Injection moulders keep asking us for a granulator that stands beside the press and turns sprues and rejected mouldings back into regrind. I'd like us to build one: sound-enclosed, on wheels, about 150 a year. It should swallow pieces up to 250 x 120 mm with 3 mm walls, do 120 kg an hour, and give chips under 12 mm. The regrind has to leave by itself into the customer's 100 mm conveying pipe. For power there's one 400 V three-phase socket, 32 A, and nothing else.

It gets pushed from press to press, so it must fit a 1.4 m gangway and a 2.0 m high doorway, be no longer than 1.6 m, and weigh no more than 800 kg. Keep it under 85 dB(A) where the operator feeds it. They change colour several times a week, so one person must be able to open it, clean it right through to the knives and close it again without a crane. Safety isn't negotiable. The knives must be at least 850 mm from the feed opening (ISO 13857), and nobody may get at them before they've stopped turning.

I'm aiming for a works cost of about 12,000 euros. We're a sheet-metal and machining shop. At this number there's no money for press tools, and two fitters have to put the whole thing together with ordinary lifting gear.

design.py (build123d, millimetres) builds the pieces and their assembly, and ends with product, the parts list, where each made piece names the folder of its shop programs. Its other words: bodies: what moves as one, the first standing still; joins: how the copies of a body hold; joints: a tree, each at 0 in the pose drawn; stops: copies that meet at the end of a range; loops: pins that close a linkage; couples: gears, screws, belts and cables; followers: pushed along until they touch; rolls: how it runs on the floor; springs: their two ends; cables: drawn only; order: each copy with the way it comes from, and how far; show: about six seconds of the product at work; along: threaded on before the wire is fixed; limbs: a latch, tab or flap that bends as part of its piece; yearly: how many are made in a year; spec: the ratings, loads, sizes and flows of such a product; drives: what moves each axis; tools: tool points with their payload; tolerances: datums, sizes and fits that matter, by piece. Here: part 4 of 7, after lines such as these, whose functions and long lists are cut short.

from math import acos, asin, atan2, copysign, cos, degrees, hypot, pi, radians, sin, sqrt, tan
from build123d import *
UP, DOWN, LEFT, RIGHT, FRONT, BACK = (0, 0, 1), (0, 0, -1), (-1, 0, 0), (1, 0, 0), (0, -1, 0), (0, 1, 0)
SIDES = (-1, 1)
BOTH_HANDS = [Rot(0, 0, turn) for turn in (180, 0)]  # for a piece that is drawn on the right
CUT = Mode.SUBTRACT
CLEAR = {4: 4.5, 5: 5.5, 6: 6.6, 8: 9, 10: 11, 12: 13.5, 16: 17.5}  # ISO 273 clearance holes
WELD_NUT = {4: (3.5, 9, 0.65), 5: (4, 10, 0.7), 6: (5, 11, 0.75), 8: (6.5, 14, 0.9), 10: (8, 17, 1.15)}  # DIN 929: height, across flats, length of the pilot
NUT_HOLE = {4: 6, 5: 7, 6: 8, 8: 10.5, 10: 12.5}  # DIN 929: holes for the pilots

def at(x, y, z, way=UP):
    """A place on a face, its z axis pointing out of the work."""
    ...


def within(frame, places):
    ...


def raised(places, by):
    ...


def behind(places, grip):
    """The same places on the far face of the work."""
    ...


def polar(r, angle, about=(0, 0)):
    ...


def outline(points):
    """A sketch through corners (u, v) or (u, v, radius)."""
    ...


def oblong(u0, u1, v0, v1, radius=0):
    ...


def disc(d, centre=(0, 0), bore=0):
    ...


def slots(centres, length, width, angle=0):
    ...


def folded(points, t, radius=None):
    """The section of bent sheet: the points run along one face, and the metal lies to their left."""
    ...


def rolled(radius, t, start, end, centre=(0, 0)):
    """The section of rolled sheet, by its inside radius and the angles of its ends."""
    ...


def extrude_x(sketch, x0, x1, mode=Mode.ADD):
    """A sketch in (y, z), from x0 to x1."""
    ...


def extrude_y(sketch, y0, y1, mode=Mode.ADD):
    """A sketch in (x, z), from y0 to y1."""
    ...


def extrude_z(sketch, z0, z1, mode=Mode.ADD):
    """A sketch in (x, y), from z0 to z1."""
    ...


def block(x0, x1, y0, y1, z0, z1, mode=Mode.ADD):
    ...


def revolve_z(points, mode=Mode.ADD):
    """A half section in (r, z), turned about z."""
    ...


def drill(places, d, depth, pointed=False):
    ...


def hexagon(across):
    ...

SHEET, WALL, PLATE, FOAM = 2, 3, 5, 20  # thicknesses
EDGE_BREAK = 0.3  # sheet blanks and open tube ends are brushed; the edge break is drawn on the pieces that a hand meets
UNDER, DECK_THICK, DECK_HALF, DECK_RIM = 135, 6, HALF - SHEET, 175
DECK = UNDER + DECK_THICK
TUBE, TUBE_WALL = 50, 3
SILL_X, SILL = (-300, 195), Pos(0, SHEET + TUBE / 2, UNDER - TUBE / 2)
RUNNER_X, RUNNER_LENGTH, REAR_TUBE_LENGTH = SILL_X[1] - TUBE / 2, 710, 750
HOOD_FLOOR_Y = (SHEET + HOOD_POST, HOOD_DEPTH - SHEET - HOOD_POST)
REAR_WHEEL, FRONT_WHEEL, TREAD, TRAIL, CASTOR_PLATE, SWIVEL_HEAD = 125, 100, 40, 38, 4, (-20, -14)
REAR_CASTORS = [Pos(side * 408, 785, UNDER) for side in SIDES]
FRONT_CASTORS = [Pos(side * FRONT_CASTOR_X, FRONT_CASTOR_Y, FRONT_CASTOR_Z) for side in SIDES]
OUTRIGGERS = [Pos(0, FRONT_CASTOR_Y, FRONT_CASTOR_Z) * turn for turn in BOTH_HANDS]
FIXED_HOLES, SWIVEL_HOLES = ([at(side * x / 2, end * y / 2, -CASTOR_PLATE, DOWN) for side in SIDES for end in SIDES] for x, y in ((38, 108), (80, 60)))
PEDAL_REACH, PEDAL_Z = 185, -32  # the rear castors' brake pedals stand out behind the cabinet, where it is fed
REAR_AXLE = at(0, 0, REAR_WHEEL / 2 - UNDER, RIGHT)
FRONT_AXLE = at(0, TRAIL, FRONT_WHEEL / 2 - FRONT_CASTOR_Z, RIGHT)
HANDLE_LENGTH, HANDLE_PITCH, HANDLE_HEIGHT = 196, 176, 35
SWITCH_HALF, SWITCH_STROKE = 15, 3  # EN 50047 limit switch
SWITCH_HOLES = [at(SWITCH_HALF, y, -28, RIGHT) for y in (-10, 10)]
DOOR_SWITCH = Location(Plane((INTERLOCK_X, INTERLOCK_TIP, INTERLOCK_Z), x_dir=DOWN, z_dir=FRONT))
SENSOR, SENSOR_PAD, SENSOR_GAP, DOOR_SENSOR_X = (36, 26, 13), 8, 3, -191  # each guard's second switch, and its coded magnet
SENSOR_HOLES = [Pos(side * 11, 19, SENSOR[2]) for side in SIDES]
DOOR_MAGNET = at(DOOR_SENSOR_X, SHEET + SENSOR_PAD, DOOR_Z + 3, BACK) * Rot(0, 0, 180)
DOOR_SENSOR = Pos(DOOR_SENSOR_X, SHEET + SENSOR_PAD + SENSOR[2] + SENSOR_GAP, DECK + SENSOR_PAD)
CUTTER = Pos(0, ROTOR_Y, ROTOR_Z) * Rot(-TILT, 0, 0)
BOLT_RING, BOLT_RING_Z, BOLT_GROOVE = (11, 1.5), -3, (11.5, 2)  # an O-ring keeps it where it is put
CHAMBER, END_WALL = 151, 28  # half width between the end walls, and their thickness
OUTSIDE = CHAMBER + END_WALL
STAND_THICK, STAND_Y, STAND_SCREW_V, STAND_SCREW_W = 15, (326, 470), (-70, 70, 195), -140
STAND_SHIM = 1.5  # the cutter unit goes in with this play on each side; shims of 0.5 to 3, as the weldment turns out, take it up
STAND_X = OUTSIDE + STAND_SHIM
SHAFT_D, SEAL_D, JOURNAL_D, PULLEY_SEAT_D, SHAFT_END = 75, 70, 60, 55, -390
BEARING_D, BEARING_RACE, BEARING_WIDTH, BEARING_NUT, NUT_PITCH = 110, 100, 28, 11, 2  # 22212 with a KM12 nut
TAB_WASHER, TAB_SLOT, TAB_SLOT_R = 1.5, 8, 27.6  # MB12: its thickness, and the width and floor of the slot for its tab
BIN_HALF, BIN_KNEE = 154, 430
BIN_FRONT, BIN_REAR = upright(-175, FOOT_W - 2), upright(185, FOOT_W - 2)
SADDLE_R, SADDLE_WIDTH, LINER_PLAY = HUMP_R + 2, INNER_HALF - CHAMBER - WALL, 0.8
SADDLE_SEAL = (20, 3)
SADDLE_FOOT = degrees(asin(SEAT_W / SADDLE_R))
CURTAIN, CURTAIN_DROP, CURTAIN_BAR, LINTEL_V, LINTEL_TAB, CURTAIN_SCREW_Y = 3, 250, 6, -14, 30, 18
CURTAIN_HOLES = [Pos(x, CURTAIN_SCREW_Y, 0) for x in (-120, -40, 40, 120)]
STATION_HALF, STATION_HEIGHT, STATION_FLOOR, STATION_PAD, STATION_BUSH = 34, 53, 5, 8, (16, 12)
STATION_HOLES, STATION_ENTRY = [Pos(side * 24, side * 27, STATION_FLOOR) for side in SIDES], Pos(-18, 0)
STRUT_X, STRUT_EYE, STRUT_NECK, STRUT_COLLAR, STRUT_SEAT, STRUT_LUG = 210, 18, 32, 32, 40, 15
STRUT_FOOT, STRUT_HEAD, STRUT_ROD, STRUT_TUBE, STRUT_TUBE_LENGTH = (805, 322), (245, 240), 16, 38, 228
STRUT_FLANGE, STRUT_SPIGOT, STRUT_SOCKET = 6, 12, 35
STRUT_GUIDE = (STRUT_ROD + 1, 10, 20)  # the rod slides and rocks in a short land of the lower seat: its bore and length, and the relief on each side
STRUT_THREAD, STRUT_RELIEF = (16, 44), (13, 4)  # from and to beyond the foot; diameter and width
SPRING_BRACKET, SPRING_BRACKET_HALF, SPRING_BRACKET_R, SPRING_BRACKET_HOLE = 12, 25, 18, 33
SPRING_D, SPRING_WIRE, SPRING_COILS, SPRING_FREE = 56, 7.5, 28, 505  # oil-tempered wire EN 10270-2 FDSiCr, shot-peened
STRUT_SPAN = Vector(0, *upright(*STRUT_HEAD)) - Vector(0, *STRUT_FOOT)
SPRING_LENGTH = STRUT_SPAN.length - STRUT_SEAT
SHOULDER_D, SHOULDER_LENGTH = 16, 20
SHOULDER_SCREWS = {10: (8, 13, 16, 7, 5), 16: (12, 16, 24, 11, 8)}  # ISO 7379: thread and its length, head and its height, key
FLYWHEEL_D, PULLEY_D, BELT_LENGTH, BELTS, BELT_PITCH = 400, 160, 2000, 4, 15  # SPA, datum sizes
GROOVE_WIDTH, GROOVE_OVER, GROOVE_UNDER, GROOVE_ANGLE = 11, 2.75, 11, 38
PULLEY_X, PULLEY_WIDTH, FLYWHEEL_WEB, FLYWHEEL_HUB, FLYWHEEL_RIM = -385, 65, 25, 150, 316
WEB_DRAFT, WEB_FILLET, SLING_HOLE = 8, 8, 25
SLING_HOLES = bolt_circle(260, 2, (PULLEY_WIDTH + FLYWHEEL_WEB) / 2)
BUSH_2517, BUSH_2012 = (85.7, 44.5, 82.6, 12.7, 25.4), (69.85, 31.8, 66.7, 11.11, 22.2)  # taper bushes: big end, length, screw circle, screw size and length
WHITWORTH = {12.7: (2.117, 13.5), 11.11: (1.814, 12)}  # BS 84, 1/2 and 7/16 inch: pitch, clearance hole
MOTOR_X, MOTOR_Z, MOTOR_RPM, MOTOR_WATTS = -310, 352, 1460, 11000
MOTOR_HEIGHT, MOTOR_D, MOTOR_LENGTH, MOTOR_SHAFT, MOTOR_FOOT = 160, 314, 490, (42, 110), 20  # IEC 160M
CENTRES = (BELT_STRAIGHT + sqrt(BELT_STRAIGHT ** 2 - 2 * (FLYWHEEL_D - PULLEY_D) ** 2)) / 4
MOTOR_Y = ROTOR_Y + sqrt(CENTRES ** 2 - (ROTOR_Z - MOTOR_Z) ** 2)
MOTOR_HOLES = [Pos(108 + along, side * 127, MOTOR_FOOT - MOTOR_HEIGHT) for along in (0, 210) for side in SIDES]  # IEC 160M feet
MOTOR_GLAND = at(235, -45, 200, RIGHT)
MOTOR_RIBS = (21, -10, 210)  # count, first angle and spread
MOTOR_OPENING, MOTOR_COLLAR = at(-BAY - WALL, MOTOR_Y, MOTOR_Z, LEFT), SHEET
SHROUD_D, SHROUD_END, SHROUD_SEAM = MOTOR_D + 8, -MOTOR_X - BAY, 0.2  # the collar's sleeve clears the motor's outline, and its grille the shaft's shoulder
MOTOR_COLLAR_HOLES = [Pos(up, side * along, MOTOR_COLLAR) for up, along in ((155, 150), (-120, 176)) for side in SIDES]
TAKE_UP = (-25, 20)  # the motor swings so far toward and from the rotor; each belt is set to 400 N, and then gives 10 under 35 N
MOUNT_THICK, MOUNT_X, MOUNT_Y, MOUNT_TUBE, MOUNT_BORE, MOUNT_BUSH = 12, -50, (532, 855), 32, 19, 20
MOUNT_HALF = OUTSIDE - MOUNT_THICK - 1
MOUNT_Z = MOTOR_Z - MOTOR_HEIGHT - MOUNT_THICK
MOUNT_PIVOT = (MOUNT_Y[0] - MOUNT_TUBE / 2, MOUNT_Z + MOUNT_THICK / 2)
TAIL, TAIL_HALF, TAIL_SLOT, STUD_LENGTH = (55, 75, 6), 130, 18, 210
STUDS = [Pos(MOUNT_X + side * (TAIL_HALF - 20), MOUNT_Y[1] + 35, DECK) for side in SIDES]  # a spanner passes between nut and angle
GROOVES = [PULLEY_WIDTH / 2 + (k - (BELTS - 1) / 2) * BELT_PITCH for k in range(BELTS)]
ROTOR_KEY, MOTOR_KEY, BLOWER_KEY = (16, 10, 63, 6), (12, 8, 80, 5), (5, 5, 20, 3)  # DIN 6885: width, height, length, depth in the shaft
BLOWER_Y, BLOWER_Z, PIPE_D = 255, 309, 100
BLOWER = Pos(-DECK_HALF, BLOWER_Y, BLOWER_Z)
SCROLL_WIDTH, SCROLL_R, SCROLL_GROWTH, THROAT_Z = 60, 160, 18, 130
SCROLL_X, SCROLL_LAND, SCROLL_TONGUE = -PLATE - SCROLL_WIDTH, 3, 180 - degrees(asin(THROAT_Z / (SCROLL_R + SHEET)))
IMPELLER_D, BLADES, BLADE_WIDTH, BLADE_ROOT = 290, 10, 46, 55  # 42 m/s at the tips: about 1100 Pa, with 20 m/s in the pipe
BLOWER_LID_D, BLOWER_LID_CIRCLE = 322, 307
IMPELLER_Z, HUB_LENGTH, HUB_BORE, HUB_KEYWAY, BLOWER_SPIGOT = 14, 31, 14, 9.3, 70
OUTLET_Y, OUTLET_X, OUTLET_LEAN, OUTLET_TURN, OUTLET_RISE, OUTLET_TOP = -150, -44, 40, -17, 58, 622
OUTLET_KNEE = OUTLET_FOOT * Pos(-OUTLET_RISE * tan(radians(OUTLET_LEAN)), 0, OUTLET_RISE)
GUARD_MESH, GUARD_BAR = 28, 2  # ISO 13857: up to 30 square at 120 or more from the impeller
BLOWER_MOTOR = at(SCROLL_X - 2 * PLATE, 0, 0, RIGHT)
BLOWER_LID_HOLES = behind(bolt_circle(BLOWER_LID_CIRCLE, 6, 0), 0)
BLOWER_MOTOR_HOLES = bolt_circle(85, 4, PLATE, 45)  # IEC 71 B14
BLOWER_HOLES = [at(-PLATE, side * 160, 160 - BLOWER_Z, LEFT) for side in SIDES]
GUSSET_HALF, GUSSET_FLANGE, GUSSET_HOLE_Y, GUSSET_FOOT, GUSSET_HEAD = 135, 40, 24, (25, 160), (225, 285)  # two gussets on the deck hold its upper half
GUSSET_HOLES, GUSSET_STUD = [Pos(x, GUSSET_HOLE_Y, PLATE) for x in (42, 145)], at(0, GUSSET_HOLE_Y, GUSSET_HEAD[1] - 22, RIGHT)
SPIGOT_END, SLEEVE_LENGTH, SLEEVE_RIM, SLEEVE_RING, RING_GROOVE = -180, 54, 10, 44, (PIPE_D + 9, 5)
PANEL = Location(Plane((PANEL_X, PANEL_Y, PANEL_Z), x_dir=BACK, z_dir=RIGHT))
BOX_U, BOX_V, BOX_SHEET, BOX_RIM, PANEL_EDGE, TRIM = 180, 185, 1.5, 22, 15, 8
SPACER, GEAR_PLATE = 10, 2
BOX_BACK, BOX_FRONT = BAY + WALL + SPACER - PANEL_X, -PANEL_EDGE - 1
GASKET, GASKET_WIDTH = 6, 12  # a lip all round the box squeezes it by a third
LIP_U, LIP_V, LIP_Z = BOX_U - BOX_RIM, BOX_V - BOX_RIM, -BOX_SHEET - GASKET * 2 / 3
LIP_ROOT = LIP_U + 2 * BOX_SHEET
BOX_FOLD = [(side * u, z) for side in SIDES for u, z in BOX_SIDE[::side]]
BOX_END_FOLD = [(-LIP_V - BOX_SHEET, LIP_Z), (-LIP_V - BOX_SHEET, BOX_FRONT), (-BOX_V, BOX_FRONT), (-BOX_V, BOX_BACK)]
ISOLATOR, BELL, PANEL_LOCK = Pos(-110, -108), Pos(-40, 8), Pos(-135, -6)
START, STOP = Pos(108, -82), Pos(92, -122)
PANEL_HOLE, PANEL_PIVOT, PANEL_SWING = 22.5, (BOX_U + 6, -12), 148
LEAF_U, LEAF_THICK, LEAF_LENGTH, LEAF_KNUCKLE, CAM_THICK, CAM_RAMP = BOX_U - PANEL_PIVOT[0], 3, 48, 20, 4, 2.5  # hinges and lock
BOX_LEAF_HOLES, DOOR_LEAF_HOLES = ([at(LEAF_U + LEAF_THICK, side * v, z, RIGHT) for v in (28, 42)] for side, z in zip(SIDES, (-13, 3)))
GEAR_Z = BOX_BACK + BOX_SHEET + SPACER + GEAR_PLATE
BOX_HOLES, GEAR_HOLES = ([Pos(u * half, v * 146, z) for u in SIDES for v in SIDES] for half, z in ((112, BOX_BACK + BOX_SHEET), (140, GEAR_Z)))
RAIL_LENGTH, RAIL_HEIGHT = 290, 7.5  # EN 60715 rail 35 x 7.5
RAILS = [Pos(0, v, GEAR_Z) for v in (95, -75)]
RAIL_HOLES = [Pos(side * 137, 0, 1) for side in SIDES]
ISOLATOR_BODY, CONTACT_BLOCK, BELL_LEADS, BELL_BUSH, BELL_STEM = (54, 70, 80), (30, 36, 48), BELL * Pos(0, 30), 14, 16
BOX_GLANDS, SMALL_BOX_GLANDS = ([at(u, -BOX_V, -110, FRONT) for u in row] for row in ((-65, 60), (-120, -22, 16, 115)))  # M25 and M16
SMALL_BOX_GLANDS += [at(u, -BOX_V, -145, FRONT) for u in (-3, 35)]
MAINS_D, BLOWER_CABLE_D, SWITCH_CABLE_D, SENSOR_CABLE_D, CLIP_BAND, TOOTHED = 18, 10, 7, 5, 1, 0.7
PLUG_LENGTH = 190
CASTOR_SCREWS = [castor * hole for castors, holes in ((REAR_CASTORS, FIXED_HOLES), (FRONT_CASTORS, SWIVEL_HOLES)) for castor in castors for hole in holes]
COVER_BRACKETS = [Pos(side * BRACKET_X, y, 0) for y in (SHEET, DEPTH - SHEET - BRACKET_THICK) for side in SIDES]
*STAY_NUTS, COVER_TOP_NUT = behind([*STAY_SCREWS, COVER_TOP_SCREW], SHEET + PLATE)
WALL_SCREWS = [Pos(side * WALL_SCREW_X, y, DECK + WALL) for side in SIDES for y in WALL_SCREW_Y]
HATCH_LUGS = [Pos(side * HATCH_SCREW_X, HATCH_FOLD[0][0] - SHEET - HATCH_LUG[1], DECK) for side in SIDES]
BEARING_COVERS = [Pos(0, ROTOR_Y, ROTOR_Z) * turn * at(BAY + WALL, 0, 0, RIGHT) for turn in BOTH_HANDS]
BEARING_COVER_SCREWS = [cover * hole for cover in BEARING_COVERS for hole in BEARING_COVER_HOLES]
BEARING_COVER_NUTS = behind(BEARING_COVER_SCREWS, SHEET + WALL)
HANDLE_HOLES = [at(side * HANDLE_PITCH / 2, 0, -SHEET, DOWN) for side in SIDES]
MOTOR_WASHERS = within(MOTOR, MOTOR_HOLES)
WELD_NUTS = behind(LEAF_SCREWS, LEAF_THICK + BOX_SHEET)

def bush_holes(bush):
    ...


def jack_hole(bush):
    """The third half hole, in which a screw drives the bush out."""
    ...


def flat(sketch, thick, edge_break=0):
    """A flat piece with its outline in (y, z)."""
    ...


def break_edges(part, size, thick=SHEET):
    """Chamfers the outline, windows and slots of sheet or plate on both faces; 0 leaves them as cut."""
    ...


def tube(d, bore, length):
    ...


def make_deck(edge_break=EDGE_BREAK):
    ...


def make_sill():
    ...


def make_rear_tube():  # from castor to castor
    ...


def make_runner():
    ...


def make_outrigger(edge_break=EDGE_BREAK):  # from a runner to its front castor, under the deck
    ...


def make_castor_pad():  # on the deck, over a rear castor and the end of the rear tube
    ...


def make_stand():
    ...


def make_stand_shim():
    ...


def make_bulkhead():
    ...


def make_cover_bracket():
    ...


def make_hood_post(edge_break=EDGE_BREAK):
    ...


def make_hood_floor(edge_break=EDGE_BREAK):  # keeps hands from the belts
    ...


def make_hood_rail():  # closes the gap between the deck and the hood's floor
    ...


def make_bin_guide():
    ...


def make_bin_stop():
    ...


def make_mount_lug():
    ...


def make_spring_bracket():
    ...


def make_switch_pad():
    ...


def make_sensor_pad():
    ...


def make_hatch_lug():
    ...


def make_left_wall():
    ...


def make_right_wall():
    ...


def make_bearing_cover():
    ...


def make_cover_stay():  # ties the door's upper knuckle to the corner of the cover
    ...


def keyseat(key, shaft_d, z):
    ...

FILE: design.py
def make_curtain():  # slit into four flaps
    with BuildPart() as part:
        block(2 - CHAMBER, CHAMBER - 2, CURTAIN_SCREW_Y - 12, CURTAIN_DROP, -CURTAIN, 0)
        extrude_z(slots([(x, CURTAIN_DROP) for x in (-75, 0, 75)], 400, 3, 90), -CURTAIN, 0, CUT)
        drill(CURTAIN_HOLES, CLEAR[6], CURTAIN)
    return part.part


def make_curtain_bar():
    with BuildPart() as part:
        block(4 - CHAMBER, CHAMBER - 4, CURTAIN_SCREW_Y - 10, CURTAIN_SCREW_Y + 10, -CURTAIN_BAR, 0)
        drill(CURTAIN_HOLES, 6, CURTAIN_BAR)
    return part.part


def make_strut_eye():  # a spigot centres the spring, and a pilot the tube
    neck, spigot, pilot, shoulder = STRUT_NECK / 2, SPRING_D / 2 - SPRING_WIRE - 0.5, STRUT_TUBE / 2 - WALL - 0.25, STRUT_SEAT + SPRING_WIRE
    with BuildPart() as part:
        revolve_z([(0, -15), (neck, -15, 10), (neck, STRUT_COLLAR), (SPRING_D / 2, STRUT_COLLAR), (SPRING_D / 2, STRUT_SEAT), (spigot, STRUT_SEAT),
                   (spigot, shoulder - 1), (spigot - 0.5, shoulder), (pilot, shoulder), (pilot, shoulder + 7), (pilot - 1, shoulder + 8), (0, shoulder + 8)])
        for side in SIDES:
            block(side * STRUT_EYE / 2, side * SPRING_D, -SPRING_D, SPRING_D, -SPRING_D, STRUT_COLLAR, CUT)
        extrude_x(disc(SHOULDER_D), -STRUT_EYE, STRUT_EYE, CUT)
        drill([Pos(0, 0, shoulder + 8)], STRUT_ROD, shoulder + 8 - STRUT_SOCKET)
    return part.part


def strut_rod_profile():
    r, root, (start, end) = STRUT_ROD / 2, STRUT_RELIEF[0] / 2, STRUT_THREAD
    neck, top = start - STRUT_RELIEF[1], STRUT_SOCKET - STRUT_SPAN.length
    return [(0, top), (r, top), (r, neck), (root, neck), (root, start), (r, start), (r, end - 1.5), (r - 1.5, end), (0, end)]


def make_strut_rod():  # its nut keeps the spring captive, and takes its force when the strut is taken out
    with BuildPart() as part:
        revolve_z(strut_rod_profile())
    return part.part


def make_strut_tube():  # keeps the spring from buckling
    return tube(STRUT_TUBE, STRUT_TUBE - 2 * WALL, STRUT_TUBE_LENGTH)

def make_strut_seat():  # it drops into the bracket's hole
    (bore, land, relief), pilot, spigot, rim = STRUT_GUIDE, SPRING_BRACKET_HOLE / 2 - 0.2, STRUT_TUBE / 2, SPRING_D / 2
    foot = -STRUT_FLANGE - SPRING_BRACKET
    with BuildPart() as part:
        revolve_z([(bore / 2, foot), (pilot - 1, foot), (pilot, foot + 2), (pilot, -STRUT_FLANGE), (rim, -STRUT_FLANGE), (rim, 0),
                   (spigot, 0), (spigot, STRUT_SPIGOT - 4), (spigot - 2, STRUT_SPIGOT), (bore / 2, STRUT_SPIGOT)])
        extrude_z(disc(relief), foot, -land / 2, CUT)
        extrude_z(disc(relief), land / 2, STRUT_SPIGOT, CUT)
    return part.part


def make_hopper_spring():  # the room of its coils as fitted
    return tube(SPRING_D, SPRING_D - 2 * SPRING_WIRE, SPRING_LENGTH)


# ================================================================ belt drive
def vee(r, z, over, under):
    """The flanks of an SPA groove or belt about its datum radius."""
    slope = tan(radians(GROOVE_ANGLE / 2))
    top, root = GROOVE_WIDTH / 2 + over * slope, GROOVE_WIDTH / 2 - under * slope
    return [(r + over, z - top), (r - under, z - root), (r - under, z + root), (r + over, z + top)]


def small_end(bush):
    return bush[0] / 2 - bush[1] * tan(radians(4))


def pulley_rim(d):
    """(r, z) across the grooves."""
    rim = d / 2 + GROOVE_OVER
    return [(rim - 1, 0), (rim, 1), *[p for z in GROOVES for p in vee(d / 2, z, GROOVE_OVER, GROOVE_UNDER)], (rim, PULLEY_WIDTH - 1), (rim - 1, PULLEY_WIDTH)]


def pulley_bore(bush):
    """(r, z) along the taper hub and the recess behind it."""
    return [(bush[0] / 2, 0), (small_end(bush), bush[1]), (bush[0] / 2 + 10, bush[1]), (bush[0] / 2 + 12, PULLEY_WIDTH)]


def web_recesses():
    """The half sections of the cast hollows on both sides of the flywheel's web."""
    lean, hub, rim = PULLEY_WIDTH / 2 * tan(radians(WEB_DRAFT)), FLYWHEEL_HUB / 2, FLYWHEEL_RIM / 2
    return [[(hub - lean, floor + side * PULLEY_WIDTH / 2), (hub, floor, WEB_FILLET), (rim, floor, WEB_FILLET), (rim + lean, floor + side * PULLEY_WIDTH / 2)]
            for side in SIDES for floor in [(PULLEY_WIDTH + side * FLYWHEEL_WEB) / 2]]


def v_pulley(d, bush):
    revolve_z(pulley_rim(d) + pulley_bore(bush)[::-1])
    drill(behind(bush_holes(bush), 0), bush[3], bush[4] + 3 * WHITWORTH[bush[3]][0], pointed=True)
    drill(behind(jack_hole(bush), 0), WHITWORTH[bush[3]][1], bush[4] + 2, pointed=True)


def make_flywheel():  # taper hub 2517
    with BuildPart() as part:
        v_pulley(FLYWHEEL_D, BUSH_2517)
        for recess in web_recesses():
            revolve_z(recess, CUT)
        drill(SLING_HOLES, SLING_HOLE, FLYWHEEL_WEB)
    return part.part


def make_motor_pulley():  # taper hub 2012
    with BuildPart() as part:
        v_pulley(PULLEY_D, BUSH_2012)
    return part.part


def make_motor_collar():  # with its sleeve and grille it parts the motor from the belts; it swings with the motor as they are tensioned
    pivot, half = Vector(MOUNT_PIVOT[1] - MOTOR_Z, MOUNT_PIVOT[0] - MOTOR_Y), 193
    slack, taut = (degrees(travel / pivot.length) for travel in TAKE_UP)
    with BuildPart() as part:
        with BuildSketch():
            add(outline([(-186, -half, 10), (200, -half, 20), (200, half, 40), (-172, half, 10), (-186, 25)]))
            add(disc(SHROUD_D), mode=CUT)
            for hole in MOTOR_COLLAR_HOLES:
                u, v, _ = hole.position - pivot
                with BuildLine(mode=Mode.PRIVATE):
                    track = CenterArc(pivot, hypot(u, v), degrees(atan2(v, u)) - taut, taut - slack)
                SlotArc(track.edge(), CLEAR[6], mode=CUT)
        extrude(amount=MOTOR_COLLAR)
    return part.part


def make_collar_sleeve():
    return flat(rolled(SHROUD_D / 2, SHEET, SHROUD_SEAM, 360 - SHROUD_SEAM), SHROUD_END - MOTOR_COLLAR)


def make_collar_grille():  # air passes into the belt bay, fingers don't
    with BuildPart() as part:
        with BuildSketch():
            add(disc(SHROUD_D + 2 * SHEET, bore=MOTOR_SHAFT[0] + 12))
            with PolarLocations(121, 45):
                SlotOverall(64, 6, mode=CUT)
        extrude(amount=SHEET)
    return part.part


def make_motor_plate():
    with BuildPart() as part:
        block(MOUNT_X - MOUNT_HALF, MOUNT_X + MOUNT_HALF, *MOUNT_Y, MOUNT_Z, MOUNT_Z + MOUNT_THICK)
        extrude_z(oblong(MOUNT_X - 110, MOUNT_X + 110, MOUNT_Y[0] + 80, MOUNT_Y[1] - 80, 20), MOUNT_Z, MOTOR_Z, CUT)
        drill(MOTOR_WASHERS, 12, MOTOR_FOOT + MOUNT_THICK)  # IEC 160M base
    return part.part


def make_mount_tube():
    with BuildPart() as part:
        extrude_z(disc(MOUNT_TUBE, bore=MOUNT_BORE), -MOUNT_HALF, MOUNT_HALF)
        drill([at(0, 0, side * MOUNT_HALF, (0, 0, side)) for side in SIDES], MOUNT_BUSH, MOUNT_BUSH + 1)
    return part.part


def make_mount_tail():  # slotted, as it moves along the studs when the motor swings
    width, height, thick = TAIL
    with BuildPart() as part:
        extrude_x(folded([(0, height), (0, 0), (width, 0)], thick), -TAIL_HALF, TAIL_HALF)
        extrude_z(slots([(stud.position.X - MOUNT_X, width) for stud in STUDS], 68, TAIL_SLOT, 90), 0, thick, CUT)
    return part.part


# ================================================================ blower
def volute_plate(foot):
    front, rear = -SCROLL_R - 2 * SCROLL_GROWTH - 8, SCROLL_R + 16
    bottom, top, tongue = -SCROLL_R - SCROLL_GROWTH - 7, SCROLL_R + 10, (SCROLL_R + SHEET) * cos(radians(SCROLL_TONGUE))
    return outline([(front, THROAT_Z), (front, bottom, foot), (rear, bottom, foot), (rear, top, 150), (tongue + 20, top, 30), (tongue, THROAT_Z)])


def make_blower_back():
    with BuildPart() as part:
        extrude_x(volute_plate(10), -PLATE, 0)
        extrude_x(disc(PIPE_D - 2 * SHEET), -PLATE, 0, CUT)
        drill(BLOWER_HOLES, CLEAR[6], PLATE)
    return part.part


def make_blower_gusset():  # it clears the deck's rim and the belts
    (heel, toe), (chin, crown), bend = GUSSET_FOOT, GUSSET_HEAD, 3 * PLATE
    with BuildPart() as part:
        extrude_y(outline([(heel, bend), (toe, bend), (2 * bend, crown), (bend, crown), (bend, chin), (heel, chin - bend)]), 0, PLATE)
        extrude_x(folded([(0, bend), (0, 0), (GUSSET_FLANGE, 0)], PLATE), heel, toe)
        extrude_z(folded([(0, GUSSET_FLANGE), (0, 0), (bend, 0)], PLATE), chin, crown)
        drill(GUSSET_HOLES, CLEAR[6], PLATE)
        drill(raised([GUSSET_STUD], PLATE), CLEAR[10], PLATE)  # it clears the stud's flange
    return part.part


def make_blower_front():
    with BuildPart() as part:
        extrude_x(volute_plate(160), SCROLL_X - PLATE, SCROLL_X)
        extrude_x(disc(IMPELLER_D + 3), SCROLL_X - PLATE, SCROLL_X, CUT)
        drill(within(BLOWER_MOTOR, BLOWER_LID_HOLES), 5, 2 * PLATE)
    return part.part


def make_scroll():
    wide = SCROLL_R + SCROLL_GROWTH
    with BuildPart() as part:
        extrude_x(rolled(SCROLL_R, SHEET, 0, SCROLL_TONGUE), SCROLL_X, -PLATE)
        extrude_x(rolled(wide, SHEET, 180, 360, (-SCROLL_GROWTH, -SCROLL_LAND)), SCROLL_X, -PLATE)
        block(SCROLL_X, -PLATE, SCROLL_R, SCROLL_R + SHEET, -SCROLL_LAND, 0)
        block(SCROLL_X, -PLATE, -wide - SCROLL_GROWTH - SHEET, -wide - SCROLL_GROWTH, -SCROLL_LAND, THROAT_Z)
    return part.part


def make_throat_plate():
    with BuildPart() as part:
        extrude_z(oblong(-72, 72, -56, 53, 5), -WALL, 0)
        extrude_z(oblong(SCROLL_X - OUTLET_X, -PLATE - OUTLET_X, -46, 46, 27), -WALL, 0, CUT)
    return part.part


def make_outlet_bend():
    length = OUTLET_RISE / cos(radians(OUTLET_LEAN))
    with BuildPart() as part:
        extrude_z(disc(PIPE_D, bore=PIPE_D - 2 * SHEET), -PIPE_D, length + PIPE_D)
        split(bisect_by=Plane.XY.rotated((0, OUTLET_LEAN, 0)), keep=Keep.TOP)
        split(bisect_by=Plane(Pos(0, 0, length) * Rot(0, OUTLET_LEAN / 2, 0)), keep=Keep.BOTTOM)
    return part.part


def make_outlet_pipe():  # takes a 100 conveying pipe
    with BuildPart() as part:
        extrude_z(disc(PIPE_D, bore=PIPE_D - 2 * SHEET), -PIPE_D, OUTLET_TOP - (BLOWER * OUTLET_KNEE).position.Z)
        split(bisect_by=Plane.XY.rotated((0, -OUTLET_LEAN / 2, 0)), keep=Keep.TOP)
        chamfer(part.faces().sort_by(Axis.Z)[-1].edges(), EDGE_BREAK)
    return part.part


def make_outlet_guard(edge_break=EDGE_BREAK):
    d, pitch = PIPE_D - 2 * SHEET - 0.4, GUARD_MESH + GUARD_BAR
    with BuildPart() as part:
        with BuildSketch():
            Circle(d / 2)
            with GridLocations(pitch, pitch, 3, 3):
                Rectangle(GUARD_MESH, GUARD_MESH, mode=CUT)
            add(disc(d, bore=d - 2 * GUARD_BAR))
        extrude(amount=SHEET)
        break_edges(part, edge_break)
    return part.part


def make_suction_pipe():
    return tube(PIPE_D, PIPE_D - 2 * SHEET, DECK_HALF + SPIGOT_END - 2)


def make_blower_lid():  # takes the spigot and the screws of an IEC 71 B14 flange
    with BuildPart() as part:
        extrude_z(disc(BLOWER_LID_D, bore=BLOWER_SPIGOT), 0, PLATE)
        drill(BLOWER_LID_HOLES, CLEAR[5], PLATE)
        drill(BLOWER_MOTOR_HOLES, CLEAR[6], PLATE)
    return part.part


def make_impeller_hub():  # keyed hub 14
    with BuildPart() as part:
        revolve_z([(HUB_BORE / 2, 0), (11.5, 0), (11.5, 6), (22, 6), (22, IMPELLER_Z), (16, IMPELLER_Z), (16, HUB_LENGTH - 1), (15, HUB_LENGTH), (HUB_BORE / 2, HUB_LENGTH)])
        block(0, HUB_KEYWAY, -BLOWER_KEY[0] / 2, BLOWER_KEY[0] / 2, 0, HUB_LENGTH, CUT)
    return part.part


def make_impeller_disc():
    return tube(IMPELLER_D, 32.2, PLATE)


def make_impeller_blade():
    with BuildPart() as part:
        extrude_y(outline([(BLADE_ROOT, 0), (IMPELLER_D / 2 - 1, 0), (IMPELLER_D / 2 - 1, BLADE_WIDTH), (BLADE_ROOT + 20, BLADE_WIDTH), (BLADE_ROOT, 20)]), -WALL / 2, WALL / 2)
    return part.part


# ================================================================ control box
def make_control_box():
    with BuildPart() as part:
        extrude_y(folded(BOX_FOLD, BOX_SHEET), BOX_SHEET - BOX_V, BOX_V - BOX_SHEET)
        for side in SIDES:  # room for the rims of roof and floor
            block(-LIP_ROOT, LIP_ROOT, side * LIP_V, side * BOX_V, BOX_FRONT - BOX_RIM, 0, CUT)
        drill(BOX_HOLES, CLEAR[6], BOX_SHEET)
        drill(within(PANEL.inverse(), WELD_NUTS[:4]), NUT_HOLE[4], BOX_SHEET)
    return part.part


def box_end(glands):
    with BuildPart() as part:
        extrude_y(oblong(-BOX_U, BOX_U, BOX_BACK, BOX_FRONT, 2 * BOX_SHEET), -BOX_V, BOX_SHEET - BOX_V)
        block(-LIP_ROOT - BOX_SHEET, LIP_ROOT + BOX_SHEET, -BOX_V, 0, BOX_FRONT - 3 * BOX_SHEET, 0, CUT)  # bend reliefs, closed by the seam
        extrude_x(folded(BOX_END_FOLD, BOX_SHEET), -LIP_ROOT, LIP_ROOT)
        if glands:
            drill(BOX_GLANDS, 25.5, BOX_SHEET)
            drill(SMALL_BOX_GLANDS, 16.5, BOX_SHEET)
    return part.part


def make_box_roof():
    return box_end(glands=False)


def make_box_floor():
    return box_end(glands=True)


def make_panel_door():
    bend = 2 * BOX_SHEET
    with BuildPart() as part:
        extrude_y(folded([(BOX_U, -PANEL_EDGE), (BOX_U, 0), (-BOX_U, 0), (-BOX_U, -PANEL_EDGE)], BOX_SHEET), bend - BOX_V, BOX_V - bend)
        extrude_x(folded([(BOX_V, -PANEL_EDGE), (BOX_V, 0), (-BOX_V, 0), (-BOX_V, -PANEL_EDGE)], BOX_SHEET), bend - BOX_U, BOX_U - bend)
        drill([ISOLATOR, PANEL_LOCK, START, STOP], PANEL_HOLE, BOX_SHEET)  # IEC 60947-5-1, 22 holes
        drill([BELL], CLEAR[6], BOX_SHEET)
        drill([BELL_LEADS], 12, BOX_SHEET)
        drill(within(PANEL.inverse(), WELD_NUTS[4:]), NUT_HOLE[4], BOX_SHEET)
    return part.part


def make_door_gasket():
    with BuildPart() as part:
        for edge, mode in ((GASKET_WIDTH, Mode.ADD), (-GASKET_WIDTH, CUT)):
            u, v = (lip + (BOX_SHEET + edge) / 2 for lip in (LIP_U, LIP_V))
            extrude_z(oblong(-u, u, -v, v, 4), -BOX_SHEET - GASKET, -BOX_SHEET, mode)
    return part.part


def make_gear_plate():
    with BuildPart() as part:
        extrude_z(oblong(6 - LIP_U, LIP_U - 6, 6 - LIP_V, LIP_V - 6, 5), GEAR_Z - GEAR_PLATE, GEAR_Z)
        drill(GEAR_HOLES, CLEAR[6], GEAR_PLATE)
        drill([rail * hole for rail in RAILS for hole in RAIL_HOLES], CLEAR[4], GEAR_PLATE + 1)
    return part.part


# ================================================================ bought parts
ACROSS = {4: 7, 6: 10, 8: 13, 10: 16, 12: 18, 16: 24}


def cap_screw(d, length):  # ISO 4762
    head, key = {4: (7, 3), 5: (8.5, 4), 6: (10, 5), 8: (13, 6), 10: (16, 8), 12: (18, 10), 16: (24, 14)}[d]
    with BuildPart() as part:
        revolve_z([(0, -length), (d / 2, -length), (d / 2, 0), (head / 2, 0), (head / 2, d), (0, d)])
        extrude_z(hexagon(key), 0.45 * d, d, CUT)
    return part.part


def button_screw(d, length):  # ISO 7380
    head, key = {4: (7.6, 2.5), 5: (9.5, 3), 6: (10.5, 4), 8: (14, 5), 10: (17.5, 6)}[d]
    with BuildPart() as part:
        revolve_z([(0, -length), (d / 2, -length), (d / 2, 0), (head / 2, 0), (head / 2, 0.1 * d), (0.36 * head, 0.55 * d, 0.3 * d), (0, 0.55 * d)])
        extrude_z(hexagon(key), 0.2 * d, d, CUT)
    return part.part


def hex_bolt(d, length):  # ISO 4017
    with BuildPart() as part:
        extrude_z(disc(d), -length, 0)
        extrude_z(hexagon(ACROSS[d]), 0, {6: 4, 8: 5.3, 10: 6.4, 12: 7.5, 16: 10}[d])
    return part.part


def set_screw(d, length):  # ISO 4026
    with BuildPart() as part:
        extrude_z(disc(d), -length, 0)
        extrude_z(hexagon(d / 2), -0.6 * d, 0, CUT)
    return part.part


def nut(d, height, across=None):
    with BuildPart() as part:
        extrude_z(hexagon(across or ACROSS[d]), 0, height)
        extrude_z(disc(d), 0, height, CUT)
    return part.part


def weld_nut(d):  # DIN 929, as welded
    height, across, pilot = WELD_NUT[d]
    with BuildPart() as part:
        extrude_z(hexagon(across), 0, height)
        extrude_z(disc(NUT_HOLE[d] - 0.1), -pilot, 0)
        extrude_z(disc(d), -pilot, height, CUT)
    return part.part


def parallel_key(key):  # DIN 6885 A
    return flat(slots([(0, 0)], key[2], key[0], 90), key[1])


def make_tension_stud():
    with BuildPart() as part:
        extrude_z(disc(16), -STUD_LENGTH, 0)
    return part.part


def e_clip(groove, outside, thick):  # DIN 6799
    with BuildPart() as part:
        extrude_z(disc(outside, bore=groove), 0, thick)
        block(-0.42 * groove, 0.42 * groove, -outside, 0, 0, thick, CUT)
    return part.part


def shoulder_screw(d, length):  # ISO 7379
    r, (thread, reach, head, height, key) = d / 2 - 0.03, SHOULDER_SCREWS[d]
    with BuildPart() as part:
        revolve_z([(0, -length - reach), (thread / 2, -length - reach), (thread / 2, -length), (r, -length), (r, 0), (head / 2, 0), (head / 2, height), (0, height)])
        extrude_z(hexagon(key), height / 2, height, CUT)
    return part.part


def make_strut_nut():  # ISO 7040
    with BuildPart() as part:
        add(nut(STRUT_ROD, 14.8))
        extrude_z(disc(22, bore=STRUT_ROD), 14.8, 19.6)
    return part.part


def bearing_ring(seat, race):
    """Between its seat and the spherical race."""
    edge = sqrt(race ** 2 - BEARING_WIDTH ** 2) / 2
    with BuildPart() as part:
        with BuildSketch(Plane.XZ):
            with BuildLine():
                track = ThreePointArc((edge, 0), (race / 2, BEARING_WIDTH / 2), (edge, BEARING_WIDTH))
                Polyline(track @ 1, (seat / 2, BEARING_WIDTH), (seat / 2, 0), track @ 0)
            make_face()
        revolve(axis=Axis.Z)
    return part.part


def make_bearing_outer_ring():
    return bearing_ring(BEARING_D, BEARING_RACE + 0.1)


def make_bearing_inner_ring():  # with its rollers
    return bearing_ring(JOURNAL_D, BEARING_RACE)


def make_bearing_nut():  # KM12
    with BuildPart() as part:
        revolve_z([(30, 0), (36.5, 0), (40, 2), (40, BEARING_NUT), (30, BEARING_NUT)])
        with PolarLocations(40, 4):
            Box(6, 7, 3 * BEARING_NUT, mode=CUT)
    return part.part


def make_tab_washer():  # MB12; one tooth is bent into a slot of the nut
    with BuildPart() as part:
        with BuildSketch():
            add(disc(73, bore=JOURNAL_D))
            with PolarLocations(39, 17):
                Rectangle(8, 6.5)
            add(oblong(TAB_SLOT_R + 0.1, 32, 0.2 - TAB_SLOT / 2, TAB_SLOT / 2 - 0.2))
        extrude(amount=TAB_WASHER)
        block(37 + TAB_WASHER, 44, -4, 4, 0, TAB_WASHER, CUT)
        block(37, 37 + TAB_WASHER, -3.25, 3.25, 0, 7)
    return part.part


def make_grease_nipple():  # DIN 71412 A
    with BuildPart() as part:
        revolve_z([(0, -5.5), (3, -5.5), (3, 3), (2, 5), (3.25, 8), (2, 10), (0, 10)])
        extrude_z(hexagon(7), 0, 3)
    return part.part


def make_sleeve_ring():  # felt: it seals against dust, and slides lightly
    return tube(RING_GROOVE[0], PIPE_D - 1, RING_GROOVE[1])


def make_bolt_ring():
    with BuildPart() as part:
        Torus(sum(BOLT_RING) / 2, BOLT_RING[1] / 2)
    return part.part


def make_saddle_seal():  # the hump squeezes it by a third
    return flat(rolled(SADDLE_R - SADDLE_SEAL[1], SADDLE_SEAL[1], SADDLE_FOOT, 180 - SADDLE_FOOT), SADDLE_SEAL[0])


def taper_bush(bush, bore, key):
    with BuildPart() as part:
        revolve_z([(bore / 2, 0), (bush[0] / 2, 0), (small_end(bush), bush[1]), (bore / 2, bush[1])])
        block(0, bore / 2 + key[1] - key[3] + 0.3, -key[0] / 2, key[0] / 2, 0, bush[1], CUT)
        block(0, bush[0], -1, 1, 0, bush[1], CUT)
        drill(behind(bush_holes(bush) + jack_hole(bush), 0), bush[3], bush[4])
    return part.part


def make_v_belt():
    big, small = FLYWHEEL_D / 2, PULLEY_D / 2
    leave = degrees(acos((big - small) / CENTRES))
    with BuildPart() as part:
        for r, x, start, wrap in ((big, 0, leave, 360 - 2 * leave), (small, CENTRES, -leave, 2 * leave)):
            revolve(Pos(x, 0, 0) * Rot(0, 0, start) * (Plane.XZ * outline(vee(r, 0, 2.5, 7.5))), Axis((x, 0, 0), UP), wrap)
        for side in SIDES:
            run = Vector(polar(small, side * leave, (CENTRES, 0))) - Vector(polar(big, side * leave))
            extrude(Rot(0, 0, side * leave) * (Plane.XZ * outline(vee(big, 0, 2.5, 7.5))), run.length, dir=run.normalized())
    return part.part


def make_motor():  # IEC 160M, B3; x = 0 at the shaft's shoulder
    core, cowl = 135, 360
    with BuildPart() as part:
        with BuildSketch(mode=Mode.PRIVATE) as ribs:
            Circle(core)
            with PolarLocations(MOTOR_D / 2 - 13, *MOTOR_RIBS):
                Rectangle(26, 4)
        extrude_x(ribs.sketch, 45, cowl)
        extrude_x(disc(2 * core + 10), 12, 45)
        extrude_x(disc(120), 0, 12)
        extrude_x(disc(MOTOR_D), cowl, MOTOR_LENGTH)
        fillet(part.edges().filter_by(GeomType.CIRCLE).sort_by(Axis.X)[-1], 30)
        for side in SIDES:
            block(83, 343, side * 90, side * 155, -MOTOR_HEIGHT, MOTOR_FOOT - MOTOR_HEIGHT)
            block(83, 343, side * 80, side * 104, -MOTOR_HEIGHT, -80)
        extrude_z(oblong(85, 235, -75, 75, 12), 110, 235)  # terminal box
        extrude(MOTOR_GLAND * hexagon(30), 22)
        extrude_z(disc(36, (285, 0)), core - 5, 162)
        extrude_y(disc(54, (285, 185), 30), -6, 6)  # lifting eye
        drill(MOTOR_HOLES, 14.5, MOTOR_FOOT)
        extrude_x(disc(45.1), 0, cowl, CUT)
    return part.part


def make_motor_shaft():
    d, length = MOTOR_SHAFT
    with BuildPart() as part:
        revolve_z([(0, -length), (d / 2 - 1, -length), (d / 2, 1 - length), (d / 2, 0), (22.5, 0), (22.5, 359.9), (0, 359.9)])
        keyseat(MOTOR_KEY, d, -length / 2)
    return part.part


def make_blower_motor():  # IEC 71, B14
    with BuildPart() as part:
        revolve_z([(12, 0), (12, 2.5), (34.98, 2.5), (34.98, 0), (52.5, 0), (52.5, -12), (60, -22), (60, -145), (70, -145), (70, -208, 14), (0, -208),
                   (0, -150), (8.55, -150), (8.55, -1), (12, -1)])
        with Locations((0, 0, -85)):
            with PolarLocations(64, 18):
                Box(10, 2.5, 120)
        extrude_y(oblong(-40, 40, -115, -35, 8), 50, 110)  # terminal box
        drill(raised(BLOWER_MOTOR_HOLES, -PLATE), 6, 11)
    return part.part


def make_blower_shaft():
    with BuildPart() as part:
        revolve_z([(0, -149.9), (8.5, -149.9), (8.5, 0), (7, 0), (7, 30), (2.5, 30), (2.5, 17), (0, 17)])
        keyseat(BLOWER_KEY, 14, 15)
    return part.part


def castor_plate(width, length, holes):
    extrude_z(oblong(-width / 2, width / 2, -length / 2, length / 2, 8), -CASTOR_PLATE, 0)
    drill(holes, CLEAR[8], CASTOR_PLATE)


def castor_legs(top, axle):
    y, z = axle.position.Y, axle.position.Z
    for x in (-TREAD / 2 - 5, TREAD / 2 + 2):
        extrude_x(outline([(-36, top), (y - 16, z - 14, 12), (y + 16, z - 14, 12), (36, top)]), x, x + 3)
    extrude_x(disc(12, (y, z)), -TREAD / 2 - 8, TREAD / 2 + 8)


def make_fixed_fork():
    with BuildPart() as part:
        castor_plate(56, 130, FIXED_HOLES)
        castor_legs(-CASTOR_PLATE, REAR_AXLE)
        extrude_x(folded([(58, -5), (68, -5), (110, PEDAL_Z), (PEDAL_REACH, PEDAL_Z)], 4), -10, 10)  # the brake pedal is drawn fast to the fork
        extrude_z(oblong(-20, 20, PEDAL_REACH - 35, PEDAL_REACH, 5), PEDAL_Z, PEDAL_Z + 4)
    return part.part


def make_swivel_plate():
    with BuildPart() as part:
        castor_plate(105, 80, SWIVEL_HOLES)  # EN 12532 top plate
        extrude_z(disc(54), SWIVEL_HEAD[1], -CASTOR_PLATE)
        extrude_z(disc(16), *SWIVEL_HEAD)
    return part.part


def make_swivel_fork():
    low, high = SWIVEL_HEAD
    with BuildPart() as part:
        extrude_z(oblong(-TREAD / 2 - 5, TREAD / 2 + 5, -36, 36), low, high)
        castor_legs(low, FRONT_AXLE)
        extrude_z(disc(16.1), low, high, CUT)
    return part.part


def wheel(d):
    half = [(6.05, TREAD / 2 + 1.9), (16, TREAD / 2 + 1.9), (18, 9), (d / 2 - 14, 9), (d / 2 - 11, TREAD / 2), (d / 2, TREAD / 2, 5)]
    with BuildPart() as part:
        revolve_z(half + [(r, -z, *rest) for r, z, *rest in half[::-1]])
    return part.part


def make_handle():  # its threads are brass inserts
    half, foot = HANDLE_LENGTH / 2, HANDLE_PITCH - HANDLE_LENGTH / 2
    with BuildPart() as part:
        extrude_y(outline([(-half, 0), (-foot, 0), (-foot, HANDLE_HEIGHT - 12, 4), (foot, HANDLE_HEIGHT - 12, 4), (foot, 0), (half, 0),
                           (half, HANDLE_HEIGHT, 4), (-half, HANDLE_HEIGHT, 4)]), -11, 11)
        drill(HANDLE_HOLES, 6, 16)
    return part.part


def make_limit_switch():  # EN 50047; z = 0 at the tip of the pressed plunger
    with BuildPart() as part:
        extrude_z(oblong(-SWITCH_HALF, SWITCH_HALF, -15.5, 15.5, 2), -78, -18)
        extrude_z(disc(18), -18, -8)
        extrude_z(disc(8.1), -23, -8, CUT)
        drill(SWITCH_HOLES, 4.3, 2 * SWITCH_HALF)
    return part.part


def make_plunger():
    with BuildPart() as part:
        revolve_z([(0, -21), (4, -21), (4, 0, 1.5), (0, 0)])
    return part.part


def sensor_case():
    """A coded magnetic switch, or its magnet."""
    with BuildPart() as part:
        extrude_z(oblong(-SENSOR[0] / 2, SENSOR[0] / 2, 0, SENSOR[1], 2), 0, SENSOR[2])
        drill(SENSOR_HOLES, CLEAR[4], SENSOR[2])
    return part.part


STEM = [(0, -15.5), (8, -15.5), (8, -14), (6, -14)]  # its collar lies behind the neck


def panel_neck():
    """The M22 neck of a panel device, bored for its stem."""
    extrude_z(disc(22), -14, 0)
    extrude_z(disc(12.1), -14, 20, CUT)


def make_isolator_plate():
    with BuildPart() as part:
        extrude_z(oblong(-44, 44, -46, 46, 6), 0, 6)
        revolve_z([(0, 6), (42, 6), (40, 20, 3), (0, 20)])
        drill([Rot(0, 0, -20) * at(-42, 0, 12, LEFT)], 7, 10)  # for a padlock
        panel_neck()
    return part.part


def make_isolator_knob():
    with BuildPart() as part:
        revolve_z([*STEM, (6, 20), (36, 20), (35, 27, 2), (0, 27)])
        extrude_x(outline([(-38, 22), (36, 22), (32, 50, 5), (-36, 50, 5)]), -9, 9)
        block(-6, 6, 22, 36, 30, 45, CUT)  # the slot of its locking slide
    return part.part


def switch_body(width, height, depth):
    with BuildPart() as part:
        extrude_z(oblong(-width / 2, width / 2, -height / 2, height / 2, 3), -depth, -BOX_SHEET)
        drill([Pos(0, 0, 0)], 22, 20)
    return part.part


def make_bezel():
    with BuildPart() as part:
        revolve_z([(0, 0), (15, 0), (14.5, 8, 1.5), (0, 8)])
        panel_neck()
    return part.part


def make_start_button():
    with BuildPart() as part:
        revolve_z([*STEM, (6, 12), (12, 12), (12, 18, 2), (0, 18)])
    return part.part


def make_stop_button():
    with BuildPart() as part:
        revolve_z([*STEM, (6, 12), (14, 12), (14, 18), (19, 20), (19, 30, 5), (0, 31)])
    return part.part


def make_stop_station():  # its cable leaves through a clamping bush in its floor
    with BuildPart() as part:
        extrude_z(oblong(-STATION_HALF, STATION_HALF, -STATION_HALF, STATION_HALF, 6), 0, STATION_HEIGHT)
        extrude_z(disc(30), STATION_HEIGHT, STATION_HEIGHT + 8)
        extrude_z(STATION_ENTRY * disc(STATION_BUSH[0] - 0.5), -STATION_BUSH[1], 0)
        extrude_z(disc(12.1), STATION_HEIGHT - 14, STATION_HEIGHT + 8, CUT)
        extrude_z(disc(17), STATION_HEIGHT - 20, STATION_HEIGHT - 14, CUT)
        drill(STATION_HOLES, CLEAR[4], STATION_FLOOR)
        drill(raised(STATION_HOLES, STATION_HEIGHT), 10, STATION_HEIGHT)
    return part.part


def make_lock_barrel():
    with BuildPart() as part:
        revolve_z([(0, BOX_FRONT - BOX_SHEET), (6, BOX_FRONT - BOX_SHEET), (6, 8), (10, 8), (10, 10), (0, 10)])
        block(-1, 1, -10, 10, 8.5, 10, CUT)
        drill([at(0, 0, BOX_FRONT - BOX_SHEET, DOWN)], 6, 12)
    return part.part


def make_lock_cam():  # its ramps draw the door onto the gasket
    with BuildPart() as part:
        extrude_z(oblong(-35, 9, -9, 9, 4), -CAM_THICK, 0)
        for side in SIDES:
            extrude_x(outline([(side * 2, 0), (side * 9, -CAM_RAMP), (side * 9, 0)][::side]), -35, -12, CUT)
        drill([Pos(0, 0, 0)], CLEAR[6], CAM_THICK)
    return part.part


def make_bell():  # the screw in its stem earths it to the door
    with BuildPart() as part:
        with BuildSketch(Plane.XZ) as section:
            with BuildLine():
                Polyline((0, 38), (0, 0), (BELL_STEM / 2, 0), (BELL_STEM / 2, 16), (62, 16), (62, 5), (66, 5), (66, 27))
                crown = RadiusArc((66, 27), (0, 38), -205)
            make_face()
            fillet(section.vertices().sort_by_distance(crown @ 0)[0], 14)
        revolve(axis=Axis.Z)
        drill([at(0, 0, 0, DOWN)], 6, 14)
    return part.part


def make_bell_base():  # its terminal bush passes through the door
    with BuildPart() as part:
        extrude_z(disc(124, bore=BELL_STEM), 0, 16)
        extrude_z(disc(11.5, tuple((BELL.inverse() * BELL_LEADS).position)[:2]), -BELL_BUSH, 0)
    return part.part


def make_hinge_pin_half():
    with BuildPart() as part:
        extrude_y(disc(10), -LEAF_KNUCKLE, 0)
        extrude_y(disc(5), 0, LEAF_KNUCKLE - 4)
        extrude_y(outline([(LEAF_U, -16), (-2, -16), (0, -3), (LEAF_U, -5)]), -LEAF_KNUCKLE, 0)
        block(LEAF_U, LEAF_U + LEAF_THICK, -LEAF_LENGTH, 0, -18, -8)
        drill(BOX_LEAF_HOLES, CLEAR[4], LEAF_THICK)
    return part.part


def make_hinge_eye_half():
    with BuildPart() as part:
        extrude_y(disc(10), 0, LEAF_KNUCKLE)
        block(LEAF_U, LEAF_U + LEAF_THICK, 0, LEAF_LENGTH, -2, 8)
        extrude_y(disc(5.1), 0, LEAF_KNUCKLE - 2, CUT)
        drill(DOOR_LEAF_HOLES, CLEAR[4], LEAF_THICK)
    return part.part

def make_rail():
    half = [(12.5, 1), (12.5, RAIL_HEIGHT), (17.5, RAIL_HEIGHT), (17.5, RAIL_HEIGHT - 1), (13.5, RAIL_HEIGHT - 1), (13.5, 0)]
    with BuildPart() as part:
        extrude_x(outline(half + [(-y, z) for y, z in half[::-1]]), -RAIL_LENGTH / 2, RAIL_LENGTH / 2)
        drill(RAIL_HOLES, CLEAR[4], 1)
    return part.part


def rail_device(device):
    """Switchgear that clips on a 35 rail; z = 0 on the rail's face."""
    width, height, depth = device[2:]
    half = [(17.5, 0), (17.5, -1), (16.9, -1), (17.5, -4), (height / 2, -4), (height / 2, 0.7 * depth), (height / 4, 0.7 * depth), (height / 4, depth)]
    with BuildPart() as part:
        extrude_x(outline(half + [(-y, z) for y, z in half[::-1]]), -width / 2, width / 2)
    return part.part


def weld_stud(d, length):  # ISO 13918 PT
    with BuildPart() as part:
        revolve_z([(0, 0), (d / 2 + 0.75, 0), (d / 2 + 0.75, 1), (d / 2, 1), (d / 2, length), (0, length)])
    return part.part


def gland(d, across, bore):  # EN 62444, pitch 1.5
    with BuildPart() as part:
        revolve_z([(0, -9), (d / 2, -9), (d / 2, 0), (across / 2 - 1, 0), (across / 2 - 1, 22, 3), (0, 22)])
        extrude_z(hexagon(across), 0, 5)
        extrude_z(disc(bore), -9, 22, CUT)
    return part.part


def clip_eye(d):
    """(x, z) of the cable in its clip."""
    return d / 2 + 8, d / 2 + CLIP_BAND


def cable_clip(d):
    with BuildPart() as part:
        extrude_y(disc(d + 2 * CLIP_BAND, clip_eye(d)), -6, 6)
        block(-6, clip_eye(d)[0] - 1, -6, 6, 0, CLIP_BAND)
        extrude_y(disc(d, clip_eye(d)), -6, 6, CUT)
        drill([Pos(0, 0, CLIP_BAND)], CLEAR[5], CLIP_BAND)
    return part.part


def grommet(hole, thick):
    r = hole / 2
    with BuildPart() as part:
        revolve_z([(r - 3, -2), (r, -2), (r + 1, 0), (r, 0), (r, thick), (r + 2, thick), (r + 2, thick + 2), (r - 3, thick + 2)])
    return part.part


def make_plug():  # IEC 60309, 32 A, 3P + N + E
    with BuildPart() as part:
        revolve_z([(0, 44), (28.5, 44), (28.5, 0), (33, 0), (33, 46), (35, 46), (35, 52), (33, 53), (33, 96, 10), (28, 108, 10), (26, 142, 4), (18, 145),
                   (18, 160), (0, 160)])
        with Locations((0, 0, 26)):
            with PolarLocations(15, 5):
                Cylinder(3, 38)
        extrude_y(outline([(30, 84), (46, 98, 2), (46, 104, 2), (28, 104)]), -6, 6)  # lug for the socket's lid
    return part.part


def make_plug_gland():
    with BuildPart() as part:
        revolve_z([(18, 145), (21, 145), (19.5, 166), (15, 172), (13, PLUG_LENGTH), (9, PLUG_LENGTH), (9, 161), (18, 161)])
    return part.part


def copies(piece, places):
    return [place * piece for place in places]


def pair(x, thick, frame=Location()):
    """Places for a flat piece on both sides, its inner face x from the middle."""
    return [frame * Pos(-x - thick, 0, 0), frame * Pos(x, 0, 0)]


if __name__ == "__main__":
    assembly = Compound(children=[
        make_deck(),  # Deck-1
        SILL * Pos(sum(SILL_X) / 2, 0) * make_sill(),  # Sill-1
        SILL * Pos(0, TUBE + RUNNER_LENGTH) * make_rear_tube(),  # Rear tube-1
        *copies(make_runner(), [SILL * Pos(side * RUNNER_X, (TUBE + RUNNER_LENGTH) / 2) * Rot(0, 0, 90) for side in SIDES]),  # Runner
        *copies(make_outrigger(), OUTRIGGERS),  # Outrigger
        *copies(make_castor_pad(), [castor * turn for castor, turn in zip(REAR_CASTORS, BOTH_HANDS)]),  # Castor pad
        *copies(make_stand(), pair(STAND_X, STAND_THICK)),  # Stand
        *copies(make_stand_shim(), pair(OUTSIDE, STAND_SHIM, CUTTER)),  # Stand shim
        make_bulkhead(),  # Bulkhead-1
        *copies(make_cover_bracket(), COVER_BRACKETS),  # Cover bracket
        *copies(make_hood_post(), [Pos(0, y, 0) for y in (SHEET, HOOD_FLOOR_Y[1])]),  # Hood post
        make_hood_floor(),  # Hood floor-1
        make_hood_rail(),  # Hood rail-1
        *copies(make_bin_guide(), [Pos(side * (BIN_HALF + SHEET + 0.5), 175, DECK) * Rot(0, 0, -90 * side) for side in SIDES]),  # Bin guide
        Pos(0, BIN_REAR[0], DECK) * make_bin_stop(),  # Bin stop-1
        *copies(make_mount_lug(), pair(OUTSIDE - MOUNT_THICK, MOUNT_THICK, Pos(MOUNT_X, *MOUNT_PIVOT))),  # Mount lug
        make_spring_bracket(),  # Spring bracket-1
        DOOR_SWITCH * make_switch_pad(),  # Switch pad-1
        *copies(make_sensor_pad(), [DOOR_SENSOR, DOOR_MAGNET]),  # Sensor pad
        *copies(make_hatch_lug(), HATCH_LUGS),  # Hatch lug
        *copies(make_fixed_fork(), REAR_CASTORS),  # Fixed fork
        *copies(wheel(REAR_WHEEL), [castor * REAR_AXLE for castor in REAR_CASTORS]),  # Rear wheel
        *copies(make_swivel_plate(), FRONT_CASTORS),  # Swivel plate
        *copies(make_swivel_fork(), FRONT_CASTORS),  # Swivel fork
        *copies(wheel(FRONT_WHEEL), [castor * FRONT_AXLE for castor in FRONT_CASTORS]),  # Front wheel
        *copies(hex_bolt(8, 20), CASTOR_SCREWS),  # Castor screw

        make_left_wall(),  # Left wall-1
        make_right_wall(),  # Right wall-1
        *copies(hex_bolt(6, 10), WALL_SCREWS),  # Wall screw
        *copies(make_bearing_cover(), BEARING_COVERS),  # Bearing cover
        *copies(button_screw(5, 10), BEARING_COVER_SCREWS),  # Bearing cover screw
        *copies(weld_nut(5), BEARING_COVER_NUTS),  # Bearing cover nut
        make_cover_stay(),  # Cover stay-1
        *copies(weld_nut(8), STAY_NUTS),  # Stay nut
        COVER_TOP_NUT * weld_nut(10),  # Cover top nut-1
